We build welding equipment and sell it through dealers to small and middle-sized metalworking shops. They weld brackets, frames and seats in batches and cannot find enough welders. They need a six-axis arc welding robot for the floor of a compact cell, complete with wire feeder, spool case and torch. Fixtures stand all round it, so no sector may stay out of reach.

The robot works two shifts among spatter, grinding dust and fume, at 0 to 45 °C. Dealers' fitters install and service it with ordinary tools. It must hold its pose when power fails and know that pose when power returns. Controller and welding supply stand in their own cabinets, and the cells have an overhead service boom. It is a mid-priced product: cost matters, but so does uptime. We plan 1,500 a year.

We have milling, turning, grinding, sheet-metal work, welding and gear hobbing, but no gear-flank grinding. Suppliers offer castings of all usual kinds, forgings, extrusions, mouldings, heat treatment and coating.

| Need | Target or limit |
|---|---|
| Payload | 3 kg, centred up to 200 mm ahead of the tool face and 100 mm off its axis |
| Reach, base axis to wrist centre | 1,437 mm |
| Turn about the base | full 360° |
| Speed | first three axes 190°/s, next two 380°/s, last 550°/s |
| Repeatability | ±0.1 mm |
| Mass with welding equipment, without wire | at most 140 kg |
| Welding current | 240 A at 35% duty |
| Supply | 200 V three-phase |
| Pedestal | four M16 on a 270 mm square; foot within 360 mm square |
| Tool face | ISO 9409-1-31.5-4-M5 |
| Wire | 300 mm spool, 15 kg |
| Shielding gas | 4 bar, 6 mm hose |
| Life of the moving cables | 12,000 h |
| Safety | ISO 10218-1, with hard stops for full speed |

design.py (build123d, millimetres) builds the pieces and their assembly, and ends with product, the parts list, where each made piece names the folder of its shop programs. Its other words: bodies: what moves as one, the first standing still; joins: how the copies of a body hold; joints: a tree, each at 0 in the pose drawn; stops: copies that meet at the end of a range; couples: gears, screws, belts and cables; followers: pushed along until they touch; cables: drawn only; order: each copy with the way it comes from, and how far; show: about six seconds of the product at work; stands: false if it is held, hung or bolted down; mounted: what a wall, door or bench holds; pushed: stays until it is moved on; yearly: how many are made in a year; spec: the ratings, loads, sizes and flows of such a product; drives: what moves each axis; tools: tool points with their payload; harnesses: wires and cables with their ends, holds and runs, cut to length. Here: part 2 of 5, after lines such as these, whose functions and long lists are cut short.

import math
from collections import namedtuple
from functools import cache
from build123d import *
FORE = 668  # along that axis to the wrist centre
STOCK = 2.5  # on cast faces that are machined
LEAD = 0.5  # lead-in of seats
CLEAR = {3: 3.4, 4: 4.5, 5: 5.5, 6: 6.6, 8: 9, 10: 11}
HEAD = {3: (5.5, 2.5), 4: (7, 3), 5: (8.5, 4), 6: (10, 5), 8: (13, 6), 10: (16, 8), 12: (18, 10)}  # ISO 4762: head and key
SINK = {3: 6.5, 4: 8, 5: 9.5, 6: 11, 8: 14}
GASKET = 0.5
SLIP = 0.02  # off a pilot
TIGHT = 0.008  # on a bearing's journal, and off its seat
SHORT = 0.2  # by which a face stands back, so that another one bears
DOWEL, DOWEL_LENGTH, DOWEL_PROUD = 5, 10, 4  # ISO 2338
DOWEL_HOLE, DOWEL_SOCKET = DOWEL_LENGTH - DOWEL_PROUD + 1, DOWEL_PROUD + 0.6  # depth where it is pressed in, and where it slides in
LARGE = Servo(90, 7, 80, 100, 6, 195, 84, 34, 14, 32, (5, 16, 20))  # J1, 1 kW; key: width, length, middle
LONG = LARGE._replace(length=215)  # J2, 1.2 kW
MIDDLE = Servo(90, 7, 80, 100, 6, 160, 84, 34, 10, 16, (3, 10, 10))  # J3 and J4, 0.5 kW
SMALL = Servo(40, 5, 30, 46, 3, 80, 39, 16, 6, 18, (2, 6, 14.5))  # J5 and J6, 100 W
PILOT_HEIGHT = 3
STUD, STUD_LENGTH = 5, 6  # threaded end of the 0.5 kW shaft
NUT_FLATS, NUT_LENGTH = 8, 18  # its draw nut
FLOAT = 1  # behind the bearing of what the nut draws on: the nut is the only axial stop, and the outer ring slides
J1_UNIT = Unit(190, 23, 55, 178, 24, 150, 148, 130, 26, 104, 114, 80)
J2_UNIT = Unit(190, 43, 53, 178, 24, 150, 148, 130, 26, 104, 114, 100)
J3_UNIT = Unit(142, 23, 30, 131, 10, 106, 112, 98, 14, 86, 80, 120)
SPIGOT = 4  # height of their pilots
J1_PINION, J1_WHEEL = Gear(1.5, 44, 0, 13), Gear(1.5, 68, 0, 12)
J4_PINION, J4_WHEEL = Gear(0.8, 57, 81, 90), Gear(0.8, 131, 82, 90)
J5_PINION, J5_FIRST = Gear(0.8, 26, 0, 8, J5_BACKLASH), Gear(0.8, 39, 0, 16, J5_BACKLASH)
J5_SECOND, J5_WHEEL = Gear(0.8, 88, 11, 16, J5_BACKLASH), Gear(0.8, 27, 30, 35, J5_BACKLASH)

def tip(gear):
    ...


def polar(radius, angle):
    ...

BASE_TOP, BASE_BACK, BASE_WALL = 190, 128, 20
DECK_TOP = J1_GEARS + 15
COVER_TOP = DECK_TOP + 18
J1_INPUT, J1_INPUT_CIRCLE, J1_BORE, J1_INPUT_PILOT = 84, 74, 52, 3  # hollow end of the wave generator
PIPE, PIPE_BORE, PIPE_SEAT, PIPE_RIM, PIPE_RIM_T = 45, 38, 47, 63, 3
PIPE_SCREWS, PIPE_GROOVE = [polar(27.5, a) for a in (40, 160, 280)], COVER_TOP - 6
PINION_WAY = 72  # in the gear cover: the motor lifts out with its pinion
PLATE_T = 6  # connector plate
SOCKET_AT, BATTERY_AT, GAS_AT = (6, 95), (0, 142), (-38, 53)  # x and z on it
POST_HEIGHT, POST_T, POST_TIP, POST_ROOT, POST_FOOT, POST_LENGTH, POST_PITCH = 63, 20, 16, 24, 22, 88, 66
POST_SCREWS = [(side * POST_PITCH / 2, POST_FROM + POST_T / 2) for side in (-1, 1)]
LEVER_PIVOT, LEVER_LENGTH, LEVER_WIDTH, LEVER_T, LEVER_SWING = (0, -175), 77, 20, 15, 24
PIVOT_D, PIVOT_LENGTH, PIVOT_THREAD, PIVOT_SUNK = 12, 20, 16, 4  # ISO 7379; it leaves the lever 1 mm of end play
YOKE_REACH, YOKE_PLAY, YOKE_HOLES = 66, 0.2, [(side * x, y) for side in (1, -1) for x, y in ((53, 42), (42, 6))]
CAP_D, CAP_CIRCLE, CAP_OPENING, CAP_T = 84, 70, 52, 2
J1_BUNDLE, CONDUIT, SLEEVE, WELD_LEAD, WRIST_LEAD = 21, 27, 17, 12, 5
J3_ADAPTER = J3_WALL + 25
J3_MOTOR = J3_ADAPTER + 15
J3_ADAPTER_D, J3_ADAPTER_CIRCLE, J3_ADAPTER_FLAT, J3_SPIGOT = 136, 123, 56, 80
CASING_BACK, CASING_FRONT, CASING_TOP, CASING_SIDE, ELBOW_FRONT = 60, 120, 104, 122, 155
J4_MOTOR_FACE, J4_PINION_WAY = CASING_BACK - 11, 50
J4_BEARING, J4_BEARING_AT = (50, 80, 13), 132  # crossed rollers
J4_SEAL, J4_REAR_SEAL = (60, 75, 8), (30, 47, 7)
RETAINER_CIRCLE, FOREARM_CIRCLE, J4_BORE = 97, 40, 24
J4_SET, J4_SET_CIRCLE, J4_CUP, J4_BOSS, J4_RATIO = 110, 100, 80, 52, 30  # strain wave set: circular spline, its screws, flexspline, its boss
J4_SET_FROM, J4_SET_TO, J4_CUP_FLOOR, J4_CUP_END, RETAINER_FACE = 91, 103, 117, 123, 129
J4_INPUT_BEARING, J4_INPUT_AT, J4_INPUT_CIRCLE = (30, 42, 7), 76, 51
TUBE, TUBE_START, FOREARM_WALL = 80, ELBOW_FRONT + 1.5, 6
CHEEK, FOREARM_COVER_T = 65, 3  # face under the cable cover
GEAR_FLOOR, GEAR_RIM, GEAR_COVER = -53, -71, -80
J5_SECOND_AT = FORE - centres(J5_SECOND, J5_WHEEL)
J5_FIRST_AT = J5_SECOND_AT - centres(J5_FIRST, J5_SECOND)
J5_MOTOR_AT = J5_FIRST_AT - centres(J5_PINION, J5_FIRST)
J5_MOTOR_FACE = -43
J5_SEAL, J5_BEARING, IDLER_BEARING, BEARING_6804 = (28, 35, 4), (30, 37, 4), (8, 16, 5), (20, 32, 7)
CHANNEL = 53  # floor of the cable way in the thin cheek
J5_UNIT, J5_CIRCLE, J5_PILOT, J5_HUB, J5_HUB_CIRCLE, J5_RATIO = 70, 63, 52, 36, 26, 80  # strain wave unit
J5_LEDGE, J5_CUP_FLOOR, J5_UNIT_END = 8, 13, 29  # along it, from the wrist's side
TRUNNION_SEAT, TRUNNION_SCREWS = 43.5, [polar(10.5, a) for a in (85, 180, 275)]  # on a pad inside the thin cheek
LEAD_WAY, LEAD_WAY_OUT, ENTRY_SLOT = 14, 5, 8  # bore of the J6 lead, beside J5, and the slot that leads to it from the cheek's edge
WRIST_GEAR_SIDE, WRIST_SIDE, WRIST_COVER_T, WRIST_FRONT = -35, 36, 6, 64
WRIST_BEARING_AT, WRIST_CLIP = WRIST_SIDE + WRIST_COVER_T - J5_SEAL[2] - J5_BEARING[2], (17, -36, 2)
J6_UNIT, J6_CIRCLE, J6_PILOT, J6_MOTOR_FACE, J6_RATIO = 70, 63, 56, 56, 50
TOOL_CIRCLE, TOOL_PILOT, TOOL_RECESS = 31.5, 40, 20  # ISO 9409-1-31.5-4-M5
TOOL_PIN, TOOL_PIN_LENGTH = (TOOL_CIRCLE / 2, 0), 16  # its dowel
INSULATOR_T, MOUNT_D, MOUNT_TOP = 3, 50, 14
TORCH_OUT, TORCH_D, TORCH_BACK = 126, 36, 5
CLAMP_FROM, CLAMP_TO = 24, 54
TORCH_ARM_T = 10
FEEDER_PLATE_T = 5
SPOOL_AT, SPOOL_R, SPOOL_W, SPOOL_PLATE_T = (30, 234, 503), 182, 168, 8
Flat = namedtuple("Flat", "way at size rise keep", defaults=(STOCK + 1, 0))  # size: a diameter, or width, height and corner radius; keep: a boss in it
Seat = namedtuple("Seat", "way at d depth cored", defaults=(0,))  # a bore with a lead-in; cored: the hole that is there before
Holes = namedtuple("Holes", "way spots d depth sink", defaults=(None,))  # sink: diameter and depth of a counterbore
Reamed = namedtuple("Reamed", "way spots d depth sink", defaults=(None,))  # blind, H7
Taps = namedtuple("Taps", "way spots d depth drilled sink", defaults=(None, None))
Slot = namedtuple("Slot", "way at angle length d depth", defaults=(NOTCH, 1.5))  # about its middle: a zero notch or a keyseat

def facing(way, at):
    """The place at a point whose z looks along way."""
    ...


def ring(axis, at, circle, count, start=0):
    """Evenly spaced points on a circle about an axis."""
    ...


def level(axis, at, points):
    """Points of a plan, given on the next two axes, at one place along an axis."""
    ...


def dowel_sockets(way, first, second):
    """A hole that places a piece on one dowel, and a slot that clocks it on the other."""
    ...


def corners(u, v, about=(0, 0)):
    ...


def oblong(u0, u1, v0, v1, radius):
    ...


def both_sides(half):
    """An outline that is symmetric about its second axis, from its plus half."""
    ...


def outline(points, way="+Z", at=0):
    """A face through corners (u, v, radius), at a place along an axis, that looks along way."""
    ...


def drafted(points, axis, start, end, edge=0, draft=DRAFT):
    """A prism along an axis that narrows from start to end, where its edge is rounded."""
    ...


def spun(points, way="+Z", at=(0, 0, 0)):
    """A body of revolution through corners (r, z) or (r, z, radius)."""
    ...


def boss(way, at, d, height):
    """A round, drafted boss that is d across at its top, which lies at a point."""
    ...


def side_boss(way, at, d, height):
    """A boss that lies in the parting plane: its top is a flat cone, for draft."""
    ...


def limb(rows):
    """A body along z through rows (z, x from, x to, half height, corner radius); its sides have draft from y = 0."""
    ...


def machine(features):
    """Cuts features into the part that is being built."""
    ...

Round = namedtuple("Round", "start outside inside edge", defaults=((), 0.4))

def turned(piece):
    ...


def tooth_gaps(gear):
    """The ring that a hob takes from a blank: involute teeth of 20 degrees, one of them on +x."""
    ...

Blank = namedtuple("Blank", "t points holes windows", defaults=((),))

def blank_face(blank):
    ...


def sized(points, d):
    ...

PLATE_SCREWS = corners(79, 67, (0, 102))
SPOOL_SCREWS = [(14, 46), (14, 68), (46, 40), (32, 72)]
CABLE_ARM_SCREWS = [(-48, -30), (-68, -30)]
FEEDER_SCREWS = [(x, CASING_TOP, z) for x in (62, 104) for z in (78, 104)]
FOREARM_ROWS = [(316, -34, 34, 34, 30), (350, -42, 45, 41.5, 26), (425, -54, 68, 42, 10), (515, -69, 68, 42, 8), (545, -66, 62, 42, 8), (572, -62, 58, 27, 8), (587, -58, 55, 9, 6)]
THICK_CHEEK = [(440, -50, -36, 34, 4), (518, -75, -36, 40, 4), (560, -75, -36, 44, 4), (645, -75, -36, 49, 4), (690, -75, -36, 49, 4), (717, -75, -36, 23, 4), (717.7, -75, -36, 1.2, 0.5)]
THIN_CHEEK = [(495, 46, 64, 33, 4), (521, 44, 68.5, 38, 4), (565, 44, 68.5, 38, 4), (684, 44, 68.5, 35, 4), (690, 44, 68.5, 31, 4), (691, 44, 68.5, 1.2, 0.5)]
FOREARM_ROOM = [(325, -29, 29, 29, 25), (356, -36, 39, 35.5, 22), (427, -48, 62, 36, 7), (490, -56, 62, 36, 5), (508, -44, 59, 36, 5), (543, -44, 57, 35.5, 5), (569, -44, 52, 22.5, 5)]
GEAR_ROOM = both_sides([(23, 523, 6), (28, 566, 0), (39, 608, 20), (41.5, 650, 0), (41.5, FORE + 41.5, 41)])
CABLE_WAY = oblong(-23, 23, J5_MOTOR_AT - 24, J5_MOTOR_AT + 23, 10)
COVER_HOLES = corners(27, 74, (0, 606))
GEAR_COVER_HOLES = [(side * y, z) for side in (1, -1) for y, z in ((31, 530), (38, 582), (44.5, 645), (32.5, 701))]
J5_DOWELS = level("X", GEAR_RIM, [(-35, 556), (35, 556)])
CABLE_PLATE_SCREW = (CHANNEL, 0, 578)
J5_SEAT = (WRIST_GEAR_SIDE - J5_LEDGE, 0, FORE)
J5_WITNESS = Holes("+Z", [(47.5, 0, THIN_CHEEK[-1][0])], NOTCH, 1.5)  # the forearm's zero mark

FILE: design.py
FOREARM_CUTS = [
    Flat("-X", (GEAR_RIM, 0, 632), (180, 240, 32), 6),
    *[Flat("-X", (GEAR_FLOOR, 0, z), 28, 4) for z in (J5_FIRST_AT, J5_SECOND_AT)],
    Flat("-X", J5_SEAT, J5_UNIT + 0.6, J5_SEAT[0] - GEAR_FLOOR),
    Seat("-X", J5_SEAT, J5_PILOT, J5_LEDGE),
    Flat("-X", (TRUNNION_SEAT, 0, FORE), 36),
    Taps("-X", ring("X", J5_SEAT, J5_CIRCLE, 12, 15), 3, J5_LEDGE - 1, J5_LEDGE - 1),
    *[Seat("-X", (GEAR_FLOOR, 0, z), IDLER_BEARING[1], IDLER_BEARING[2]) for z in (J5_FIRST_AT, J5_SECOND_AT)],
    Holes("-X", [(GEAR_FLOOR, 0, z) for z in (J5_FIRST_AT, J5_SECOND_AT)], 13, IDLER_BEARING[2] + 1),
    Seat("-X", (GEAR_FLOOR, 0, J5_MOTOR_AT), SMALL.pilot, 14),
    Taps("-X", ring("X", (GEAR_FLOOR + 1, 0, J5_MOTOR_AT), SMALL.circle, 4, 45), 3, 12, 12),
    Taps("-X", level("X", GEAR_RIM, GEAR_COVER_HOLES), 3, 8),
    Reamed("-X", J5_DOWELS, DOWEL, DOWEL_HOLE),
    Flat("+X", (CHEEK, 0, 626), (160, 220, 32), 5),
    Flat("+X", (CHANNEL, 0, 618), (36, 136, 17), CHEEK - CHANNEL),
    Flat("+X", (J5_MOTOR_FACE, 0, J5_MOTOR_AT), (45, 45, 10), 4),
    Seat("+X", (CHANNEL, LEAD_WAY_OUT, FORE), LEAD_WAY, 10),
    Holes("+X", [(CHANNEL, y, FORE + z) for y, z in TRUNNION_SCREWS], CLEAR[3], 10, (6, 3.5)),
    Slot("+X", (CHEEK, LEAD_WAY_OUT + 18, FORE), 0, 36, ENTRY_SLOT, CHEEK - TRUNNION_SEAT + 0.5),
    Taps("+X", level("X", CHEEK, COVER_HOLES), 4, 11),
    Taps("+X", [CABLE_PLATE_SCREW], 6, 10),
    Taps("+X", [(48, y, 358) for y in (-24, 24)], 5, 7),  # for equipment
    Flat("-Z", (0, 0, TUBE_START), 90, 6),
    Seat("-Z", (0, 0, TUBE_START), 30, SPIGOT + 1, J4_BORE),
    Taps("-Z", ring("Z", (0, 0, TUBE_START), FOREARM_CIRCLE, 8), 4, 12),
    Slot("-Z", (2 - TUBE / 2, 0, TUBE_START), 0, 6, depth=3),
]


@cache
def forearm_body():
    with BuildPart() as body:
        add(side_boss("-Z", (0, 0, TUBE_START - STOCK), TUBE, 200))
        add(limb(FOREARM_ROWS))
        add(limb(THICK_CHEEK))
        add(limb(THIN_CHEEK))
        add(side_boss("-X", (TRUNNION_SEAT - 1.5, 0, FORE), 32, 6))
    return body.part


@cache
def forearm_room():
    inner = TUBE / 2 - FOREARM_WALL
    with BuildPart() as room:
        add(spun([(0, TUBE_START - 6), (J4_BORE / 2, TUBE_START - 6), (J4_BORE / 2, TUBE_START + 16, 3), (inner, TUBE_START + 16, 6), (inner, 360), (0, 360)]))
        add(limb(FOREARM_ROOM))
        extrude(outline(CABLE_WAY, "+X", 40), 30)
        extrude(outline(oblong(-21.5, 21.5, J5_MOTOR_AT - 21.5, J5_MOTOR_AT + 21.5, 10), "+X", -50), 50 + J5_MOTOR_FACE + 2, mode=Mode.SUBTRACT)  # the motor's pad
    return room.part


@cache
def forearm_gear_room():
    with BuildPart() as room:
        add(drafted(GEAR_ROOM, "X", -76, GEAR_FLOOR + 1, 1, 0))
        for z in (J5_FIRST_AT, J5_SECOND_AT):
            add(boss("-X", (GEAR_FLOOR - 2, 0, z), 24, 5), mode=Mode.SUBTRACT)
    return room.part


def make_forearm():
    with BuildPart() as forearm:
        add(forearm_body())
        add(forearm_room(), mode=Mode.SUBTRACT)
        add(forearm_gear_room(), mode=Mode.SUBTRACT)
        machine([*FOREARM_CUTS, J5_WITNESS])
    return forearm.part


# ---- J5 gear cover
J5_PLUGS = [(GEAR_COVER, 0, z) for z in (FORE + 24, J5_MOTOR_AT - 12)]  # grease inlet and outlet
J5_COVER_CUTS = [
    Flat("+X", (GEAR_RIM, 0, 616), (120, 230, 32)),
    *[Seat("+X", (GEAR_RIM, 0, z), IDLER_BEARING[1], IDLER_BEARING[2] + SHORT) for z in (J5_FIRST_AT, J5_SECOND_AT, FORE)],
    *dowel_sockets("+X", *J5_DOWELS),
    Holes("+X", [(GEAR_RIM, 0, z) for z in (J5_FIRST_AT, J5_SECOND_AT, FORE)], 13, IDLER_BEARING[2] + 1),
    Holes("-X", level("X", GEAR_COVER, GEAR_COVER_HOLES), CLEAR[3], 10, (SINK[3], 3.5)),
    Taps("-X", J5_PLUGS, 6, 10, 10, (12, 1)),
]


@cache
def j5_cover_body():
    return drafted(both_sides([(39, 516, 8), (44, 560, 0), (49, 645, 0), (49, 690, 8), (23, 717, 8)]), "X", GEAR_RIM + STOCK, GEAR_COVER, 4)


def make_j5_gear_cover():
    with BuildPart() as cover:
        add(j5_cover_body())
        machine(J5_COVER_CUTS)
    return cover.part


# ---- Tilting wrist housing, which holds the J6 motor, and its side cover
WRIST_PLAN = both_sides([(32, -50, 7), (49, -10, 10), (49, 58, 8)])
WRIST_COVER_HOLES = [(side * y, z) for side in (1, -1) for y, z in ((38, 48), (27, -40))]
WRIST_JOINT, WRIST_OUTSIDE = WRIST_SIDE - GASKET, WRIST_SIDE + WRIST_COVER_T
WRIST_DOWELS = level("X", WRIST_JOINT, [(-42, 39), (42, 39)])
WRIST_ROOM = both_sides([(17, -43, 6), (42, -6, 8), (42, 30, 6), (30, 42, 6), (30, 51, 5.5)])
WRIST_COVER_PLAN = both_sides([(31, -49, 6), (48, -10, 9), (48, 57, 7)])
WRIST_CUTS = [
    Flat("+X", (WRIST_JOINT, 0, 4), (130, 140, 32)),
    Taps("+X", level("X", WRIST_JOINT, WRIST_COVER_HOLES), 4, 9),
    Reamed("+X", WRIST_DOWELS, DOWEL, DOWEL_HOLE),
    Taps("+X", [WRIST_CLIP], 3, 9),
    Flat("-X", (WRIST_GEAR_SIDE, 0, 0), 52),
    Seat("-X", (WRIST_GEAR_SIDE, 0, 0), J5_HUB, 2),
    Taps("-X", ring("X", (WRIST_GEAR_SIDE + 2, 0, 0), J5_HUB_CIRCLE, 8), 4, 10, 10),
    Flat("+Z", (0, 0, WRIST_FRONT), 80, 5),
    Seat("+Z", (0, 0, WRIST_FRONT), J6_PILOT, 17),
    Taps("+Z", ring("Z", (0, 0, WRIST_FRONT), J6_CIRCLE, 8, 22.5), 3, 8),
]
WRIST_COVER_CUTS = [
    Flat("-X", (WRIST_BEARING_AT, 0, 0), 54),
    Flat("-X", (WRIST_SIDE, 0, 0), 150, WRIST_SIDE - WRIST_BEARING_AT, 45),
    Seat("-X", (WRIST_BEARING_AT, 0, 0), J5_BEARING[1] + SLIP, J5_BEARING[2]),
    *dowel_sockets("-X", *[(WRIST_SIDE, y, z) for x, y, z in WRIST_DOWELS]),
    Flat("+X", (WRIST_OUTSIDE, 0, 4), (130, 140, 32)),
    Seat("+X", (WRIST_OUTSIDE, 0, 0), J5_SEAL[1], J5_SEAL[2] + 1),
    Holes("+X", level("X", WRIST_OUTSIDE, WRIST_COVER_HOLES), CLEAR[4], WRIST_COVER_T + 1, (SINK[4], 3.5)),
    Slot("+X", (WRIST_OUTSIDE, 0, 26), 90, 8, depth=0.6),
]


@cache
def wrist_body():
    with BuildPart() as body:
        add(drafted(WRIST_PLAN, "X", 0, WRIST_SIDE + STOCK))
        add(drafted(WRIST_PLAN, "X", 0, WRIST_GEAR_SIDE + 3, 5))
        add(boss("-X", (WRIST_GEAR_SIDE - STOCK, 0, 0), 44, 8))
        add(side_boss("+Z", (0, 0, WRIST_FRONT + 2), J6_UNIT, 22))
    return body.part


def wrist_room():
    x, y, z = WRIST_CLIP
    with BuildPart() as room:
        add(drafted(WRIST_ROOM, "X", WRIST_SIDE + 4, -24, 2))
        add(drafted(oblong(y - 12, y + 9, z - 6, z + 6, 5), "X", -25, x), mode=Mode.SUBTRACT)  # rib for the clip of the J6 lead
    return room.part


def make_wrist_housing():
    with BuildPart() as housing:
        add(wrist_body())
        add(wrist_room(), mode=Mode.SUBTRACT)
        machine(WRIST_CUTS)
    return housing.part


def wrist_cover_body():
    with BuildPart() as body:
        add(drafted(WRIST_COVER_PLAN, "X", WRIST_SIDE - 1.5, WRIST_OUTSIDE + 1.5, 3))
        add(boss("-X", (WRIST_BEARING_AT - 1.5, 0, 0), 48, 4))
    return body.part


def make_wrist_cover():
    with BuildPart() as cover:
        add(wrist_cover_body())
        machine(WRIST_COVER_CUTS)
    return cover.part


# ---- Adapter of the J4 motor, about the motor's axis; its holes let it slide into mesh. It is pushed there with 30 to 50 N
# while the screws are tightened, so that the teeth themselves locate it
J4_ADAPTER_PLAN = both_sides([(26, -59, 6), (45, -44, 6), (45, 44, 6), (26, 59, 6)])
J4_ADAPTER_FROM, J4_ADAPTER_TO, PINION_BEARING_AT = J4_MOTOR_FACE + GASKET, CASING_BACK - GASKET, 63
J4_ADAPTER_CUTS = [
    Flat("-Z", (0, 0, J4_ADAPTER_FROM), (120, 150, 32)),
    Seat("-Z", (0, 0, J4_ADAPTER_FROM), MIDDLE.pilot, PILOT_HEIGHT),
    Taps("-Z", ring("Z", (0, 0, J4_ADAPTER_FROM), MIDDLE.circle, 4, 45), 6, 12, 12),
    Holes("-Z", level("Z", J4_ADAPTER_FROM, corners(18, 52)), 7, 12),
    Flat("+Z", (0, 0, PINION_BEARING_AT + 7), 50),
    Flat("+Z", (0, 0, J4_ADAPTER_TO), 140, 11, 42),
    Holes("+Z", [(0, 0, PINION_BEARING_AT + 7)], 29, 19),
    Seat("+Z", (0, 0, PINION_BEARING_AT + 7), BEARING_6804[1] + SLIP, BEARING_6804[2] + FLOAT, 29),
]


def j4_adapter_body():
    with BuildPart() as body:
        add(drafted(J4_ADAPTER_PLAN, "Z", J4_ADAPTER_FROM - 1.5, J4_ADAPTER_TO + 1.5))
        add(boss("+Z", (0, 0, PINION_BEARING_AT + 8.5), 44, 12))
    return body.part


def make_j4_adapter():
    with BuildPart() as adapter:
        add(j4_adapter_body())
        machine(J4_ADAPTER_CUTS)
    return adapter.part


# ---- Torch clamp, with a tongue for the torch arm
TONGUE_SCREWS = [(75, 56), (62, 61)]
TONGUE_DOWELS = [(60, 47), (84, 64)]  # blind
TORCH_KEY = (TORCH_D, 5, CLAMP_FROM, CLAMP_TO)  # opposite the set screw; it clocks the bent neck
CLAMP_PARTING, CLAMP_SIDE, CLAMP_BACK, CLAMP_MIDDLE = 49, 30, 93, (CLAMP_FROM + CLAMP_TO) / 2
CLAMP_CUTS = [
    Flat("-Z", (0, TORCH_OUT, CLAMP_FROM), 90),
    Seat("-Z", (0, TORCH_OUT, CLAMP_FROM), TORCH_D, 31, 28),
    Flat("+X", (-TORCH_ARM_T / 2, 67, 57), (50, 60, 10)),
    Taps("+X", level("X", -TORCH_ARM_T / 2, TONGUE_SCREWS), 5, 13, 13),
    Reamed("+X", level("X", -TORCH_ARM_T / 2, TONGUE_DOWELS), DOWEL, DOWEL_HOLE),
    Taps("+X", [(CLAMP_SIDE, TORCH_OUT, CLAMP_MIDDLE)], 8, 14, 14, (14, 3)),
]
LOCK_TAP = Taps("-Y", [(10, CLAMP_BACK, 32)], 5, 21, 21)  # a second screw on the torch's body


def clamp_body():
    block = both_sides([(19, CLAMP_BACK, 3), (CLAMP_SIDE, 112, 3), (CLAMP_SIDE, 148, 3), (16, 160, 3)])
    tongue = oblong(-TORCH_ARM_T / 2 - 12, 1.5 - TORCH_ARM_T / 2, 53, 98, 3)
    with BuildPart() as body:
        for plan, ends in ((block, (CLAMP_FROM - 1.5, CLAMP_TO)), (tongue, (41, 70))):
            for end in ends:
                add(drafted(plan, "Z", CLAMP_PARTING, end, 1.5))
    return body.part


def make_torch_clamp():
    with BuildPart() as clamp:
        add(clamp_body())
        machine([*CLAMP_CUTS, LOCK_TAP])
        with Locations(Pos(0, TORCH_OUT) * Rot(0, 0, 180)):
            keyway(*TORCH_KEY)
    return clamp.part


# =====================================================================================================================
# Turned pieces and gears
# =====================================================================================================================
def keyway(bore, width, start, end):
    """Cuts a DIN 6885 keyway toward +x."""
    with Locations((0, 0, start)):
        Box(keyway_top(bore, width), width, end - start, align=(Align.MIN, Align.CENTER, Align.MIN), mode=Mode.SUBTRACT)


def keyway_top(bore, width):
    return bore / 2 + {2: 1, 3: 1.4, 5: 2.3}[width]


def round_piece(blank, cuts=(), gear=None, key=None):
    with BuildPart() as piece:
        add(turned(blank))
        machine(cuts)
        if key:
            keyway(*key)
        if gear:
            add(tooth_gaps(gear), mode=Mode.SUBTRACT)
    return piece.part


# ---- J1
J1_PINION_BLANK = Round(0, [(tip(J1_PINION), J1_PINION.end), (25, 29)], [(LARGE.shaft, 29)])
J1_PINION_KEY = (LARGE.shaft, LARGE.key[0], 0, 29)
PINION_WASHER = (5.3, 20, 3)  # it bridges the pinion's bore under the screw's preload
J1_WHEEL_BLANK = Round(0, [(tip(J1_WHEEL), J1_WHEEL.end)], [(62, J1_WHEEL.end)])
J1_WHEEL_CUTS = [Holes("+Z", ring("Z", (0, 0, J1_WHEEL.end), J1_INPUT_CIRCLE, 6), CLEAR[4], J1_WHEEL.end, (SINK[4], 4.5))]
# The pipe slides into the cover on an O-ring and is screwed down by its rim; its nose leads it through the lip of the seal.
PIPE_BLANK = Round(BASE_TOP - 8, [(PIPE - 1.4, BASE_TOP - 5), (PIPE - SLIP, DECK_TOP), (PIPE_SEAT - SLIP, PIPE_GROOVE - 1.5), (PIPE_SEAT - 3.2, PIPE_GROOVE + 1.5),
                                  (PIPE_SEAT - SLIP, COVER_TOP), (PIPE_RIM, COVER_TOP + PIPE_RIM_T)], [(PIPE_BORE, COVER_TOP + PIPE_RIM_T)], LEAD)
PIPE_CUTS = [Holes("+Z", level("Z", COVER_TOP + PIPE_RIM_T, PIPE_SCREWS), CLEAR[3], PIPE_RIM_T)]
SEAL_CARRIER_BLANK = Round(PILOT_HEIGHT + SHORT, [(LARGE.pilot - 1, PILOT_HEIGHT + 2), (PINION_WAY - 0.05, 9), (PINION_WAY - 3.2, 12), (PINION_WAY - 0.05, 15)], [(40, 13), (30, 15)], 0.3)


def make_j1_pinion():
    return round_piece(J1_PINION_BLANK, gear=J1_PINION, key=J1_PINION_KEY)


def make_j1_wheel():
    return round_piece(J1_WHEEL_BLANK, J1_WHEEL_CUTS, J1_WHEEL)


def make_cable_pipe():
    return round_piece(PIPE_BLANK, PIPE_CUTS)


def make_seal_carrier():
    return round_piece(SEAL_CARRIER_BLANK)


# ---- J3 adapter, from the motor's face toward the reducer; a bearing in its nose holds the wave generator true
J3_ADAPTER_T, J3_NOSE, J3_SEAL = J3_MOTOR - J3_ADAPTER, 38, (20, 30, 7)
J3_BEARING_AT = J3_NOSE - BEARING_6804[2]
J3_SEAL_AT = J3_BEARING_AT - FLOAT - 1 - J3_SEAL[2]
J3_ADAPTER_BLANK = Round(GASKET, [(J3_ADAPTER_D, J3_ADAPTER_T), (J3_SPIGOT - SLIP, 18), (75.2, 22), (J3_SPIGOT - SLIP, 25), (44, J3_NOSE)],
                         [(MIDDLE.pilot, 4), (24, J3_SEAL_AT), (J3_SEAL[1], J3_BEARING_AT - FLOAT), (BEARING_6804[1] + SLIP, J3_NOSE)], 0.3)
J3_INLET = Taps("-X", [(-J3_ADAPTER_D / 2, 0, 9)], 6, 9, 38)
J3_ADAPTER_CUTS = [
    Holes("-Z", ring("Z", (0, 0, GASKET), J3_ADAPTER_CIRCLE, 5, 90), CLEAR[5], J3_ADAPTER_T - GASKET, (SINK[5], 5.5)),
    Taps("-Z", ring("Z", (0, 0, GASKET), MIDDLE.circle, 4, 45), 6, J3_ADAPTER_T - GASKET, J3_ADAPTER_T - GASKET),
    Flat("-Z", (0, -J3_ADAPTER_FLAT - 15, J3_ADAPTER_T + 0.5), (110, 30, 10), J3_ADAPTER_T + 0.5),
    Holes("+Z", [(-30, 0, 25)], 6, 19),  # meets the grease inlet
]
NUT_TAPS = [Taps("-Z", [(0, 0, 0)], STUD, 7, 9), Taps("+Z", [(0, 0, NUT_LENGTH)], 4, 9, 9)]


def make_j3_adapter():
    return round_piece(J3_ADAPTER_BLANK, [*J3_ADAPTER_CUTS, J3_INLET])


def make_draw_nut():
    with BuildPart() as nut:
        with BuildSketch():
            RegularPolygon(NUT_FLATS / 2, 6, major_radius=False)
        extrude(amount=NUT_LENGTH)
        machine(NUT_TAPS)
    return nut.part


# ---- J4: a spur stage turns the wave generator of a strain wave set round the hollow shaft
NUT_TOP = J4_MOTOR_FACE + MIDDLE.shaft_length + NUT_LENGTH
J4_PINION_END, J4_WHEEL_END, J4_INPUT_END = NUT_TOP + 24, J4_SET_FROM + 1, J4_INPUT_AT + 2 * J4_INPUT_BEARING[2]
J4_PINION_BLANK = Round(J4_MOTOR_FACE + 4.5,
                        [(20 - SLIP, PINION_BEARING_AT - 1.3), (19, PINION_BEARING_AT), (20 + TIGHT, PINION_BEARING_AT + 7), (23, J4_PINION.start), (tip(J4_PINION), J4_PINION.end), (12, J4_PINION_END)],
                        [(MIDDLE.shaft, NUT_TOP), (CLEAR[4], J4_PINION_END)])  # groove to DIN 471
J4_PINION_KEY = (MIDDLE.shaft, MIDDLE.key[0], J4_PINION_BLANK.start, J4_PINION_BLANK.start + 12)
J4_WHEEL_BLANK = Round(J4_INPUT_AT - 1.5, [(62, J4_WHEEL.start), (tip(J4_WHEEL), J4_WHEEL.end), (60, J4_WHEEL_END)], [(39, J4_INPUT_AT), (J4_INPUT_BEARING[1] - TIGHT, J4_WHEEL_END)])
J4_WHEEL_CUTS = [Holes("-Z", ring("Z", (0, 0, J4_WHEEL_BLANK.start), J4_INPUT_CIRCLE, 6), CLEAR[3], 18, (SINK[3], 3.5))]
J4_SHOULDER, J4_GROOVE = 32, 29.2
HUB_RING_END, HUB_RING_RELIEF = J4_BEARING_AT + 3, 1
J4_JOURNAL_FROM = HUB_RING_END + 0.5
J4_SHAFT_BLANK = Round(CASING_BACK - 4, [(J4_REAR_SEAL[0], J4_INPUT_AT - 1.6), (J4_GROOVE, J4_INPUT_AT), (J4_INPUT_BEARING[0], J4_INPUT_END), (J4_SHOULDER, J4_JOURNAL_FROM),
                                         (J4_BEARING[0], J4_BEARING_AT + J4_BEARING[2]), (J4_SEAL[0], TUBE_START), (30 - SLIP, TUBE_START + SPIGOT)],
                       [(J4_BORE, TUBE_START + SPIGOT)], 0.6)  # groove for a circlip SW 30, which has no lugs and passes the wheel's lip
J4_SHAFT_CUTS = [Holes("+Z", ring("Z", (0, 0, TUBE_START), FOREARM_CIRCLE, 8), CLEAR[4], TUBE_START - J4_JOURNAL_FROM)]
# The hub ring clamps the bearing's inner ring, whose bore centres it. It touches only the flexspline's boss, and leaves the diaphragm free to flex.
HUB_RING_BLANK = Round(J4_CUP_END, [(J4_BOSS, J4_CUP_END + HUB_RING_RELIEF), (60, J4_BEARING_AT), (J4_BEARING[0] - SLIP, HUB_RING_END)], [(J4_SHOULDER + 0.5, HUB_RING_END)])
HUB_RING_CUTS = [Holes("-Z", ring("Z", (0, 0, J4_CUP_END), FOREARM_CIRCLE, 8), CLEAR[4], HUB_RING_END - J4_CUP_END)]
RETAINER_BLANK = Round(J4_SET_TO - 3, [(J4_SET + 6, RETAINER_FACE), (J4_BEARING[1] - SLIP, J4_BEARING_AT)], [(J4_SET, J4_SET_TO), (J4_CUP + 4, J4_CUP_END + 1), (70, J4_BEARING_AT)])
RETAINER_CUTS = [Taps("+Z", ring("Z", (0, 0, RETAINER_FACE), RETAINER_CIRCLE, 6, 30), 5, 14), Taps("-Z", ring("Z", (0, 0, J4_SET_TO), J4_SET_CIRCLE, 12, 15), 4, 10)]


def make_j4_pinion():
    return round_piece(J4_PINION_BLANK, gear=J4_PINION, key=J4_PINION_KEY)


def make_j4_wheel():
    return round_piece(J4_WHEEL_BLANK, J4_WHEEL_CUTS, J4_WHEEL)


def make_j4_shaft():
    return round_piece(J4_SHAFT_BLANK, J4_SHAFT_CUTS)


def make_hub_ring():
    return round_piece(HUB_RING_BLANK, HUB_RING_CUTS)


def make_bearing_retainer():
    return round_piece(RETAINER_BLANK, RETAINER_CUTS)


# ---- J5: two idlers lead from the motor to the wheel on the wave generator of a strain wave unit; z runs outward
J5_PINION_BLANK = Round(0, [(tip(J5_PINION), J5_PINION.end)], [(SMALL.shaft, J5_PINION.end)], 0.3)
J5_PINION_KEY = (SMALL.shaft, SMALL.key[0], 0, J5_PINION.end)
# Each shaft has both its bearings pressed on at the bench. Their outer rings slide into H7 seats, so that no fitting force goes through the balls.
JOURNAL, COLLAR, GEAR_SHANK, J5_INPUT = IDLER_BEARING[0] + TIGHT, 10.5, 14, 10
J5_FIRST_BLANK, J5_SECOND_BLANK = (Round(-6, [(JOURNAL, -1), (COLLAR, 0), *hub, (tip(gear), gear.end), (COLLAR, 17), (JOURNAL, 22)], edge=0.3)
                                   for gear, hub in ((J5_FIRST, []), (J5_SECOND, [(GEAR_SHANK, J5_SECOND.start)])))
J5_CAM = (15.5, 27.5)  # the wave generator, from and to
J5_WHEEL_BLANK = Round(J5_CUP_FLOOR - IDLER_BEARING[2], [(JOURNAL, J5_CUP_FLOOR), (J5_INPUT - SLIP, J5_CAM[1]), (GEAR_SHANK, J5_WHEEL.start), (tip(J5_WHEEL), J5_WHEEL.end),
                                                         (COLLAR, J5_WHEEL.end + 1), (JOURNAL, J5_WHEEL.end + 1 + IDLER_BEARING[2])], edge=0.3)
J5_KEYSEAT = Slot("+X", (J5_INPUT / 2, 0, sum(J5_CAM) / 2), 90, MIDDLE.key[1] - MIDDLE.key[0], MIDDLE.key[0], 0.6 * MIDDLE.key[0])  # DIN 6885
# The reducer's crossed roller bearing locates the wrist. The trunnion comes in with the wrist, floats in its bearing, which centres it,
# and is screwed to the other cheek last. A clip on its inner end holds the J6 lead.
TRUNNION_END, TRUNNION_CLIP = WRIST_BEARING_AT - 1.5, polar(9.5, 140)
TRUNNION_T = TRUNNION_SEAT - TRUNNION_END
TRUNNION_BLANK = Round(TRUNNION_END, [(J5_BEARING[0] + 2, TRUNNION_END + 1), (J5_BEARING[0] - SLIP, WRIST_BEARING_AT + J5_BEARING[2] - 0.5), (J5_SEAL[0], TRUNNION_SEAT)], edge=0.3)
TRUNNION_CUTS = [Seat("-Z", (LEAD_WAY_OUT, 0, TRUNNION_END), LEAD_WAY, TRUNNION_T + 0.5),
                 Taps("-Z", level("Z", TRUNNION_END, [*TRUNNION_SCREWS, TRUNNION_CLIP]), 3, TRUNNION_T, TRUNNION_T)]


def make_j5_pinion():
    return round_piece(J5_PINION_BLANK, gear=J5_PINION, key=J5_PINION_KEY)


def make_j5_first_wheel():
    return round_piece(J5_FIRST_BLANK, gear=J5_FIRST)


def make_j5_second_wheel():
    return round_piece(J5_SECOND_BLANK, gear=J5_SECOND)


def make_j5_wheel():
    return round_piece(J5_WHEEL_BLANK, [J5_KEYSEAT], J5_WHEEL)


def make_trunnion():
    return round_piece(TRUNNION_BLANK, TRUNNION_CUTS)


# ---- Torch holder
INSULATOR_BLANK = Round(-3, [(TOOL_RECESS - 0.05, 0), (MOUNT_D, INSULATOR_T), (TOOL_RECESS - 0.05, INSULATOR_T + 3)])
INSULATOR_CUTS = [Holes("+Z", ring("Z", (0, 0, INSULATOR_T), TOOL_CIRCLE, 4, 45), CLEAR[5], INSULATOR_T), Holes("+Z", [(*TOOL_PIN, INSULATOR_T)], DOWEL + 0.1, INSULATOR_T)]
SLEEVE_SEAT = MOUNT_TOP - 6.5
SLEEVE_FLOOR = SLEEVE_SEAT + 1.5  # a steel washer lies on it; 3 N m on the screw puts 70 MPa on the laminate
SLEEVE_BLANK = Round(INSULATOR_T + 0.3, [(6.9, SLEEVE_SEAT), (10.9, MOUNT_TOP)], [(5.1, SLEEVE_FLOOR), (9.1, MOUNT_TOP)], 0.2)  # a cup round the screw's head
ARM_FOOT, MOUNT_SCREWS = MOUNT_TOP - 2, [(0, -16), (0, 16)]
MOUNT_BLANK = Round(INSULATOR_T, [(MOUNT_D, MOUNT_TOP)], edge=0.8)
MOUNT_CUTS = [
    Seat("-Z", (0, 0, INSULATOR_T), TOOL_RECESS, 3.5),
    Holes("-Z", level("Z", INSULATOR_T, MOUNT_SCREWS), CLEAR[5], 11, (SINK[5], 5.5)),
    Flat("+Z", (0, 0, ARM_FOOT), (TORCH_ARM_T + 0.1, 66, 4), 2),
    Holes("+Z", ring("Z", (0, 0, MOUNT_TOP), TOOL_CIRCLE, 4, 45), 7, 11, (11, MOUNT_TOP - SLEEVE_SEAT)),
    Reamed("-Z", [(*TOOL_PIN, INSULATOR_T)], DOWEL, 9),
    Reamed("+Z", [(0, 0, ARM_FOOT)], DOWEL, DOWEL_HOLE),
]
TORCH_ARM_BLANK = Blank(TORCH_ARM_T, [(-23, ARM_FOOT - 1, 0), (26, ARM_FOOT - 1, 0), (54, 36, 0), (70, 44, 10), (90, 42, 3), (90, 74, 8), (68, 96, 16), (38, 72, 0), (-23, 27, 4)], [])
TORCH_ARM_CUTS = [
    Holes("+Z", level("Z", TORCH_ARM_T, TONGUE_SCREWS), CLEAR[5], TORCH_ARM_T, (SINK[5], 5)),
    *[Slot("+Z", (46 + u, 54 + v, TORCH_ARM_T), 114, 70, 20, 2) for u, v in (polar(out, 24) for out in (10, 25, 40))],  # the outer end is stepped down
    Flat("-Y", (0, ARM_FOOT, TORCH_ARM_T / 2), (30, 80, 10), 2),
    Taps("-Y", [(y, ARM_FOOT, TORCH_ARM_T / 2) for x, y in MOUNT_SCREWS], 5, 11),
    Reamed("-Y", [(0, ARM_FOOT, TORCH_ARM_T / 2)], DOWEL, DOWEL_HOLE),
    *dowel_sockets("-Z", *level("Z", 0, TONGUE_DOWELS)),
]


def make_flange_insulator():
    return round_piece(INSULATOR_BLANK, INSULATOR_CUTS)


def make_bolt_sleeve():
    return round_piece(SLEEVE_BLANK)


def make_torch_mount():
    return round_piece(MOUNT_BLANK, MOUNT_CUTS)

def make_torch_arm():
    return plate(TORCH_ARM_BLANK, TORCH_ARM_CUTS)


# =====================================================================================================================
# Sheet and plate
# =====================================================================================================================
def plate(blank, cuts=()):
    with BuildPart() as piece:
        extrude(blank_face(blank), blank.t, dir=(0, 0, 1))
        machine(cuts)
    return piece.part


def window(at, w, h):
    return oblong(at[0] - w / 2, at[0] + w / 2, at[1] - h / 2, at[1] + h / 2, 3)


def tapped_through(t, points, d):
    return Taps("+Z", level("Z", t, points), d, t, t)


SOCKET_HOLES, SOCKET_FLANGE, INSERT = (103 / 2, 32 / 2), (113, 43), (84, 34)  # heavy-duty connector, size 16B
SOCKET_SCREWS, BATTERY_SCREWS = corners(*SOCKET_HOLES, SOCKET_AT), corners(61, 17, BATTERY_AT)[::2]
CONNECTOR_PLATE = Blank(PLATE_T, oblong(-88, 88, 26, 178, 6), sized(PLATE_SCREWS, CLEAR[6]),
                        [window(SOCKET_AT, INSERT[0] + 1, INSERT[1] + 1), window(BATTERY_AT, 113, 33)])
CONNECTOR_PLATE_CUTS = [tapped_through(PLATE_T, SOCKET_SCREWS + BATTERY_SCREWS, 4), tapped_through(PLATE_T, [GAS_AT], 12)]
TURRET_CLIP = (-258, -30)
CABLE_ARM = Blank(8, oblong(TURRET_CLIP[0] - 11, -38, -42, -18, 6), sized(CABLE_ARM_SCREWS, CLEAR[6]))
CABLE_ARM_CUTS = [tapped_through(CABLE_ARM.t, [TURRET_CLIP], 6)]
SPOOL_FOOT_SCREWS = corners(25, 30, SPOOL_AT[:2])
J1_CLIP, J1_CLIP_TURN = (-135, 127), -110  # screw of the clip that ends the free length across J1
SPOOL_PLATE = Blank(SPOOL_PLATE_T, [(2, 34, 6), (60, 26, 6), (70, 90, 20), (70, 280, 8), (-10, 280, 8), (-10, 160, 20), (-152, 140, 10), (-152, 112, 10), (-10, 98, 20)],
                    sized(SPOOL_SCREWS + SPOOL_FOOT_SCREWS, 7))
SPOOL_PLATE_CUTS = [tapped_through(SPOOL_PLATE_T, [J1_CLIP], 6)]
STOP_POST = Blank(POST_T, both_sides([(POST_LENGTH / 2, 0, 1), (POST_LENGTH / 2, POST_FOOT, 2), (POST_ROOT / 2, POST_FOOT, 4), (POST_TIP / 2, POST_HEIGHT - 17, 20), (POST_TIP / 2, POST_HEIGHT, 1)]), [])
STOP_POST_CUTS = [Holes("+Y", [(x, POST_FOOT, POST_T / 2) for x, y in POST_SCREWS], CLEAR[10], POST_FOOT), Slot("+Y", (0, POST_HEIGHT, POST_T / 2), 0, POST_T + 2)]
STOP_LEVER = Blank(LEVER_T, oblong(-LEVER_WIDTH / 2, LEVER_WIDTH / 2, -LEVER_WIDTH / 2, LEVER_LENGTH + LEVER_WIDTH / 2, LEVER_WIDTH / 2 - 0.05), [])
STOP_LEVER_CUTS = [Holes("+Z", [(0, 0, LEVER_T)], PIVOT_D + 0.5, LEVER_T)]
YOKE_THROAT, YOKE_FLARE = LEVER_WIDTH / 2 + YOKE_PLAY, math.radians(LEVER_SWING) - YOKE_PLAY / YOKE_REACH
YOKE_JAW = Vector(LEVER_WIDTH / 2, YOKE_REACH).rotate(Axis.Z, -LEVER_SWING)
YOKE_HALF = [(32, -33, 8), (67, 10, 8), (67, YOKE_JAW.Y, 6), (YOKE_JAW.X, YOKE_JAW.Y, 0)]
STOP_YOKE = Blank(LEVER_T, [(0, -YOKE_THROAT / math.sin(YOKE_FLARE), YOKE_THROAT), *both_sides(YOKE_HALF[::-1])], [])
STOP_YOKE_CUTS = [Holes("+Z", level("Z", LEVER_T, YOKE_HOLES), 10.2, LEVER_T)]  # close, so that the four screws share the shear
SLOT_PLUG = Blank(ENTRY_SLOT, [(13, TRUNNION_SEAT, 0), (35.5, 45.5, 3), (35.5, CHEEK, 0), (18, CHEEK, 0), (13, CHANNEL, 0)], [])  # shuts the entry slot
FEEDER_FEET = corners(31, 80, (71, -50))
INLET_AT, INLET_FEET = (-18, -220), [(24, -13), (24, 13)]  # the welding inlet's bracket, behind the roll drive
INLET_SCREWS = [(INLET_AT[0] + across, INLET_AT[1] + ahead) for ahead, across in INLET_FEET]
FEEDER_PLATE = Blank(FEEDER_PLATE_T, [(-36, 117, 8), (-36, 50, 8), (24, 20, 20), (24, -95, 20), (-41, -165, 20), (-41, -216, 6), (44, -216, 14), (44, -145, 4), (118, -145, 8), (118, 117, 8)],
                     sized([(x, z) for x, y, z in FEEDER_SCREWS] + FEEDER_FEET, CLEAR[6]), [oblong(52, 90, -110, 10, 12), oblong(22, 32, -188, -164, 4)])
FEEDER_PLATE_CUTS = [tapped_through(FEEDER_PLATE_T, INLET_SCREWS, 6)]
FOREARM_COVER = Blank(FOREARM_COVER_T, both_sides([(36, 517, 4), (33, 689.5, 5)]), sized(COVER_HOLES, CLEAR[4]))
FOREARM_GASKET = FOREARM_COVER._replace(t=GASKET, windows=[both_sides([(22, 522, 10), (22, 567, 10), (18, 575, 10), (18, 686, 17)])])
WRIST_GASKET = Blank(GASKET, WRIST_COVER_PLAN, sized(WRIST_COVER_HOLES, CLEAR[4]) + [(y, z, CLEAR[5]) for x, y, z in WRIST_DOWELS], [WRIST_ROOM])
CABLE_PLATE = Blank(3, both_sides([(5, 462, 2), (5, 524, 2), (15, 524, 3), (15, 536, 3), (5, 536, 2), (5, 566, 0), (9, 570, 2), (9, 587, 3)]), [(0, CABLE_PLATE_SCREW[2], CLEAR[6])])
CAP_HOLES = sized(ring("Z", (0, 0, 0), CAP_CIRCLE, 4, 45), CLEAR[4])
ARM_COVER = Blank(CAP_T, CAP_D, CAP_HOLES)
ARM_GASKET = Blank(GASKET, CAP_D, CAP_HOLES + [(0, 0, CAP_OPENING + 2)])
MOTOR_GASKET = Blank(GASKET, oblong(-45, 45, -45, 45, 6), sized(ring("Z", (0, 0, 0), MIDDLE.circle, 4, 45), CLEAR[6]) + [(0, 0, MIDDLE.pilot + 1)])
ADAPTER_GASKET = Blank(GASKET, J4_ADAPTER_PLAN, sized(corners(18, 52), 7) + [(0, 0, J4_PINION_WAY + 1)])


def make_connector_plate():
    return plate(CONNECTOR_PLATE, CONNECTOR_PLATE_CUTS)


def make_cable_arm():
    return plate(CABLE_ARM, CABLE_ARM_CUTS)


def make_spool_plate():
    return plate(SPOOL_PLATE, SPOOL_PLATE_CUTS)


def make_stop_post():
    return plate(STOP_POST, STOP_POST_CUTS)


def make_stop_lever():
    return plate(STOP_LEVER, STOP_LEVER_CUTS)


def make_stop_yoke():
    return plate(STOP_YOKE, STOP_YOKE_CUTS)


def make_slot_plug():
    return plate(SLOT_PLUG)


def make_forearm_gasket():
    return plate(FOREARM_GASKET)


def make_wrist_gasket():
    return plate(WRIST_GASKET)


def make_feeder_plate():
    return plate(FEEDER_PLATE, FEEDER_PLATE_CUTS)


def make_forearm_cover():
    return plate(FOREARM_COVER)


def make_cable_plate():
    return plate(CABLE_PLATE)


def make_arm_cover():
    return plate(ARM_COVER)


def make_arm_gasket():
    return plate(ARM_GASKET)


def make_motor_gasket():
    return plate(MOTOR_GASKET)


def make_adapter_gasket():
    return plate(ADAPTER_GASKET)


# Angles that carry the harnesses: the foot runs along x from the outer corner, the tongue stands along z
Angle = namedtuple("Angle", "t radius width foot tongue holes tongue_holes", defaults=((),))
BASE_BRACKET = Angle(3, 3, 32, 23, 104, [(16, -9, CLEAR[4]), (16, 9, CLEAR[4])])
BASE_BRACKET_AT = 38
ELBOW_BRACKET = Angle(4, 4, 18, 38, 55, [(28, 0, CLEAR[6])])
WELD_AT, WELD_HOLES, WELD_BODY = (55, 0), (10, 16), 26
INLET_BRACKET = Angle(4, 4, 44, WELD_AT[0] + 18, 34, [(*WELD_AT, WELD_BODY + 1)], sized(INLET_FEET, CLEAR[6]))
INLET_TAPS = tapped_through(INLET_BRACKET.t, corners(*WELD_HOLES, WELD_AT), 4)
CONNECTOR_PLATE_CUTS.append(tapped_through(PLATE_T, [(y, BASE_BRACKET_AT + x) for x, y, d in BASE_BRACKET.holes], 4))


def angle(size, cuts=()):
    t, radius = size.t, size.radius
    with BuildPart() as bracket:
        section = [(0, 0, radius + t), (0, size.foot, 0), (t, size.foot, 0), (t, t, radius), (size.tongue, t, 0), (size.tongue, 0, 0)]
        extrude(outline(section, "+Y", -size.width / 2), size.width)
        for x, y, d in size.holes:
            with Locations((x, y, t)):
                Hole(d / 2, t)
        machine([*cuts, *[Holes("+X", [(t, y, z)], d, t) for z, y, d in size.tongue_holes]])
    return bracket.part


def make_base_bracket():
    return angle(BASE_BRACKET)


def make_elbow_bracket():
    return angle(ELBOW_BRACKET)


def make_inlet_bracket():
    return angle(INLET_BRACKET, [INLET_TAPS])


# =====================================================================================================================
# Bought parts
# =====================================================================================================================
def tube(bore, d, start, end, way="+Z", at=(0, 0, 0)):
    return spun(oblong(bore / 2, d / 2, start, end, 0), way, at)


@cache
def make_screw(d, length, head=None):
    """ISO 4762, or a screw plug with a low head."""
    across, key = HEAD[d]
    top = d if head is None else head
    with BuildPart() as screw:
        crown = [(across / 2, 0), (across / 2, top - d / 10), (across / 2 - d / 10, top)] if top else []
        add(spun([(0, -length), (0.4 * d, -length), (d / 2, d / 10 - length), (d / 2, 0), *crown, (0, top)]))
        with BuildSketch(Plane.XY.offset(top)):
            RegularPolygon((key if head is None else d / 2) / 2, 6, major_radius=False)
        extrude(amount=-0.55 * d, mode=Mode.SUBTRACT)
    return screw.part


def make_washer(bore, d, t):
    return tube(bore, d, 0, t)


def make_dowel(length=DOWEL_LENGTH):
    return turned(Round(0, [(DOWEL, length)], edge=0.5))


def make_pivot_screw():
    """ISO 7379; the end of its shoulder lies on z = 0."""
    with BuildPart() as screw:
        add(turned(Round(-PIVOT_THREAD, [(10, 0), (PIVOT_D - SLIP, PIVOT_LENGTH), (18, PIVOT_LENGTH + 9)], edge=0.6)))
        with BuildSketch(Plane.XY.offset(PIVOT_LENGTH + 9)):
            RegularPolygon(3, 6, major_radius=False)
        extrude(amount=-5, mode=Mode.SUBTRACT)
    return screw.part


def make_ring(size, inner):
    """The inner or the outer ring of a rolling bearing."""
    bore, d, width = size
    race = bore + 0.4 * (d - bore)
    return turned(Round(0, [(race if inner else d, width)], [(bore if inner else race + 0.1, width)], 0.3))


def make_seal(size):
    """DIN 3760 A; the air side lies on z = 0."""
    shaft, d, width = size
    shape = [(0.9, 0), (1, 0.1), (1, 0.9), (0.9, 1), (0.72, 1), (0.72, 0.28), (0.35, 0.28), (0.4, 0.9), (0.23, 0.95), (0, 0.72), (0.2, 0.28), (0.22, 0)]
    return spun([(shaft / 2 + a * (d - shaft) / 2, b * width) for a, b in shape])


def make_o_ring(bore, cord):
    with BuildPart() as o_ring:
        Torus((bore + cord) / 2, cord / 2)
    return o_ring.part


def make_circlip(groove, t):
    with BuildPart() as clip:
        add(tube(groove, groove + 4.6, 0, t))
        with Locations((groove / 2 + 1.5, 0, 0)):
            Box(6, 3, 4, mode=Mode.SUBTRACT)
    return clip.part


def make_eyebolt():
    """DIN 580 M10."""
    with BuildPart() as bolt:
        add(spun([(0, -17), (5, -17), (5, 0), (12.5, 0), (12.5, 3), (7, 9), (0, 9)]))
        with Locations(Plane.XZ * Pos(0, 23.5)):
            Torus(17.5, 4.5)
    return bolt.part


CLIP_T, CLIP_REACH = 3, 25
SMALL_CLIP = (WRIST_LEAD, 1, 9)  # bundle, strap, from the screw to the eye


def clip_eye(d, t=CLIP_T, reach=CLIP_REACH):
    return reach, 0, d / 2 + t


def make_clip(d, t=CLIP_T, reach=CLIP_REACH, screw=6):
    with BuildPart() as clip:
        extrude(outline(oblong(-screw - 2, reach - t - 1, -screw, screw, 0)), t)
        add(tube(d, d + 2 * t - 0.2, -screw, screw, "+Y", clip_eye(d, t, reach)))
        Hole(CLEAR[screw] / 2, t)
    return clip.part


def make_cable_bush():
    """It only guides the wires, which turn freely in it."""
    r = PIPE_BORE / 2
    return spun([(r - 1.5, -14), (r - 0.5, -14), (r + 0.02, -11), (r + 0.02, 0), (r + 5, 0), (r + 5, 4, 1), (r - 1.5, 4, 4)])


def make_pipe_cap():
    """Its skirt is stretched over the pipe's rim, and its lip closes round the sleeve."""
    r, lip = PIPE_RIM / 2 - 0.6, J1_BUNDLE / 2 + 0.5
    return spun([(r, 0), (r + 2, 0), (r + 2, 9, 2), (lip, 14), (lip, 13), (r, 7.5)])


# ---- Servo motors: the flange's face on z = 0, the shaft along +z, the sockets toward +y
def octagon(flats, diagonal, radius):
    a, b = flats / 2, diagonal * math.sqrt(0.5) - flats / 2
    return both_sides([(b, -a, radius), (a, -b, radius), (a, b, radius), (b, a, radius)])


def servo_sockets(motor):
    """The mouths of the power and the encoder socket, and the way out of them."""
    back = motor.cap_length - motor.length
    if motor is SMALL:
        return (2, 22.5, back + 27), (2, 22.5, back + 9), (1, 0, 0)
    return (0, motor.frame / 2 + 12, back + 18), (0, motor.cap / 2 + 10, back - motor.cap_length / 2), (0, 1, 0)


def servo_zones(motor):
    """Bore of the case, and where the stator starts and ends and the case ends."""
    back = motor.cap_length - motor.length
    return 0.84 * motor.frame, -motor.plate - 4, back + motor.plate + motor.frame / 4 + 8, back


def make_servo_case(motor):
    bore, _, _, back = servo_zones(motor)
    power, encoder, _ = servo_sockets(motor)
    with BuildPart() as case:
        extrude(outline(octagon(motor.frame, 1.3 * motor.frame, 2)), -motor.plate)
        extrude(outline(octagon(motor.frame, motor.circle - HEAD[motor.screw][0] - 1, 2)), back)
        add(turned(Round(0, [(motor.pilot - SLIP, PILOT_HEIGHT)])))
        if motor is SMALL:
            extrude(outline(oblong(-7, power[0], 18, 26.5, 0), "+Z", back + 1), 34)
        else:
            add(tube(0, 22, -14, 0, "+Y", power))
        add(tube(0, bore, back + motor.plate, -motor.plate), mode=Mode.SUBTRACT)
        add(tube(0, 2 * motor.shaft + 7, back, 0), mode=Mode.SUBTRACT)
        add(tube(0, motor.shaft + 4.1, 0, PILOT_HEIGHT), mode=Mode.SUBTRACT)
        machine([Holes("+Z", ring("Z", (0, 0, 0), motor.circle, 4, 45), CLEAR[motor.screw], motor.plate)])
    return case.part


def make_servo_stator(motor):
    bore, front, rear, _ = servo_zones(motor)
    return turned(Round(rear, [(0.9 * bore, rear + 6), (bore, front - 6), (0.9 * bore, front)], [(0.55 * bore, front)]))


def make_servo_brake(motor):
    bore, _, rear, back = servo_zones(motor)
    return turned(Round(back + motor.plate, [(bore, rear - 7), (0.8 * bore, rear - 5), (0.95 * bore, rear - 3)], [(motor.shaft + 7.5, rear - 3)]))


def make_servo_bearing(motor, rear):
    start = servo_zones(motor)[3] if rear else -motor.plate
    return turned(Round(start, [(2 * motor.shaft + 7, start + motor.plate)], [(motor.shaft + 4.05, start + motor.plate)], 0.3))


def make_servo_rotor(motor):
    bore, front, rear, back = servo_zones(motor)
    steps = [(motor.shaft + 4, back + motor.plate), (motor.shaft + 7, rear + 6), (0.55 * bore - 1, front - 6), (motor.shaft + 7, -motor.plate),
             (motor.shaft + 4, PILOT_HEIGHT + 1), (motor.shaft - SLIP, motor.shaft_length)]
    with BuildPart() as rotor:
        add(turned(Round(back - 5, steps + [(STUD, motor.shaft_length + STUD_LENGTH)] * (motor is MIDDLE))))
        add(make_key(motor), mode=Mode.SUBTRACT)
        if motor in (LARGE, LONG):
            machine([Taps("+Z", [(0, 0, motor.shaft_length)], 5, 12)])
    return rotor.part


def make_servo_encoder(motor):
    back = servo_zones(motor)[3]
    return turned(Round(back - 9, [(0.7 * motor.cap, back - 7.4), (0.55 * motor.cap, back)], [(motor.shaft + 4.5, back)], 0.2))


def make_servo_cap(motor):
    back = servo_zones(motor)[3]
    with BuildPart() as cap:
        add(drafted(octagon(motor.cap, motor.circle - HEAD[motor.screw][0] - 2, motor.cap / 12), "Z", back, -motor.length, motor.cap / 20))
        if motor is not SMALL:
            add(tube(0, 16, -14, 0, "+Y", servo_sockets(motor)[1]))
            machine([Flat("-Z", (0, 0, 0.8 - motor.length), (48, 26, 3))])  # recess of the rating plate
            for spot in ring("Z", (0, 0, back - 8), motor.cap - 3, 4, 45):  # its screws stand in flutes at the corners
                add(tube(0, 11, 0, motor.cap_length, "-Z", spot), mode=Mode.SUBTRACT)
                add(facing("-Z", spot) * make_screw(3, 4))
        add(tube(0, 0.8 * motor.cap, 3 - motor.length, back), mode=Mode.SUBTRACT)
    return cap.part


def make_key(motor):
    """DIN 6885 A, where it lies in the motor's shaft."""
    width, length, middle = motor.key
    with BuildPart() as key:
        with BuildSketch(Plane.YZ.offset(motor.shaft / 2 - 0.6 * width)):
            with Locations((0, middle)):
                SlotOverall(length, width, rotation=90)
        extrude(amount=width)
    return key.part


# ---- Strain wave units: the outer ring's seat on z = 0, the inner ring's at its height
O_RINGS = {J1_UNIT: (158, 140), J2_UNIT: (158, None), J3_UNIT: (112, 86)}  # bores, on the outer and the inner seat
CORD, GROOVE, PILOT_PLAY = 2, 1.6, 0.08
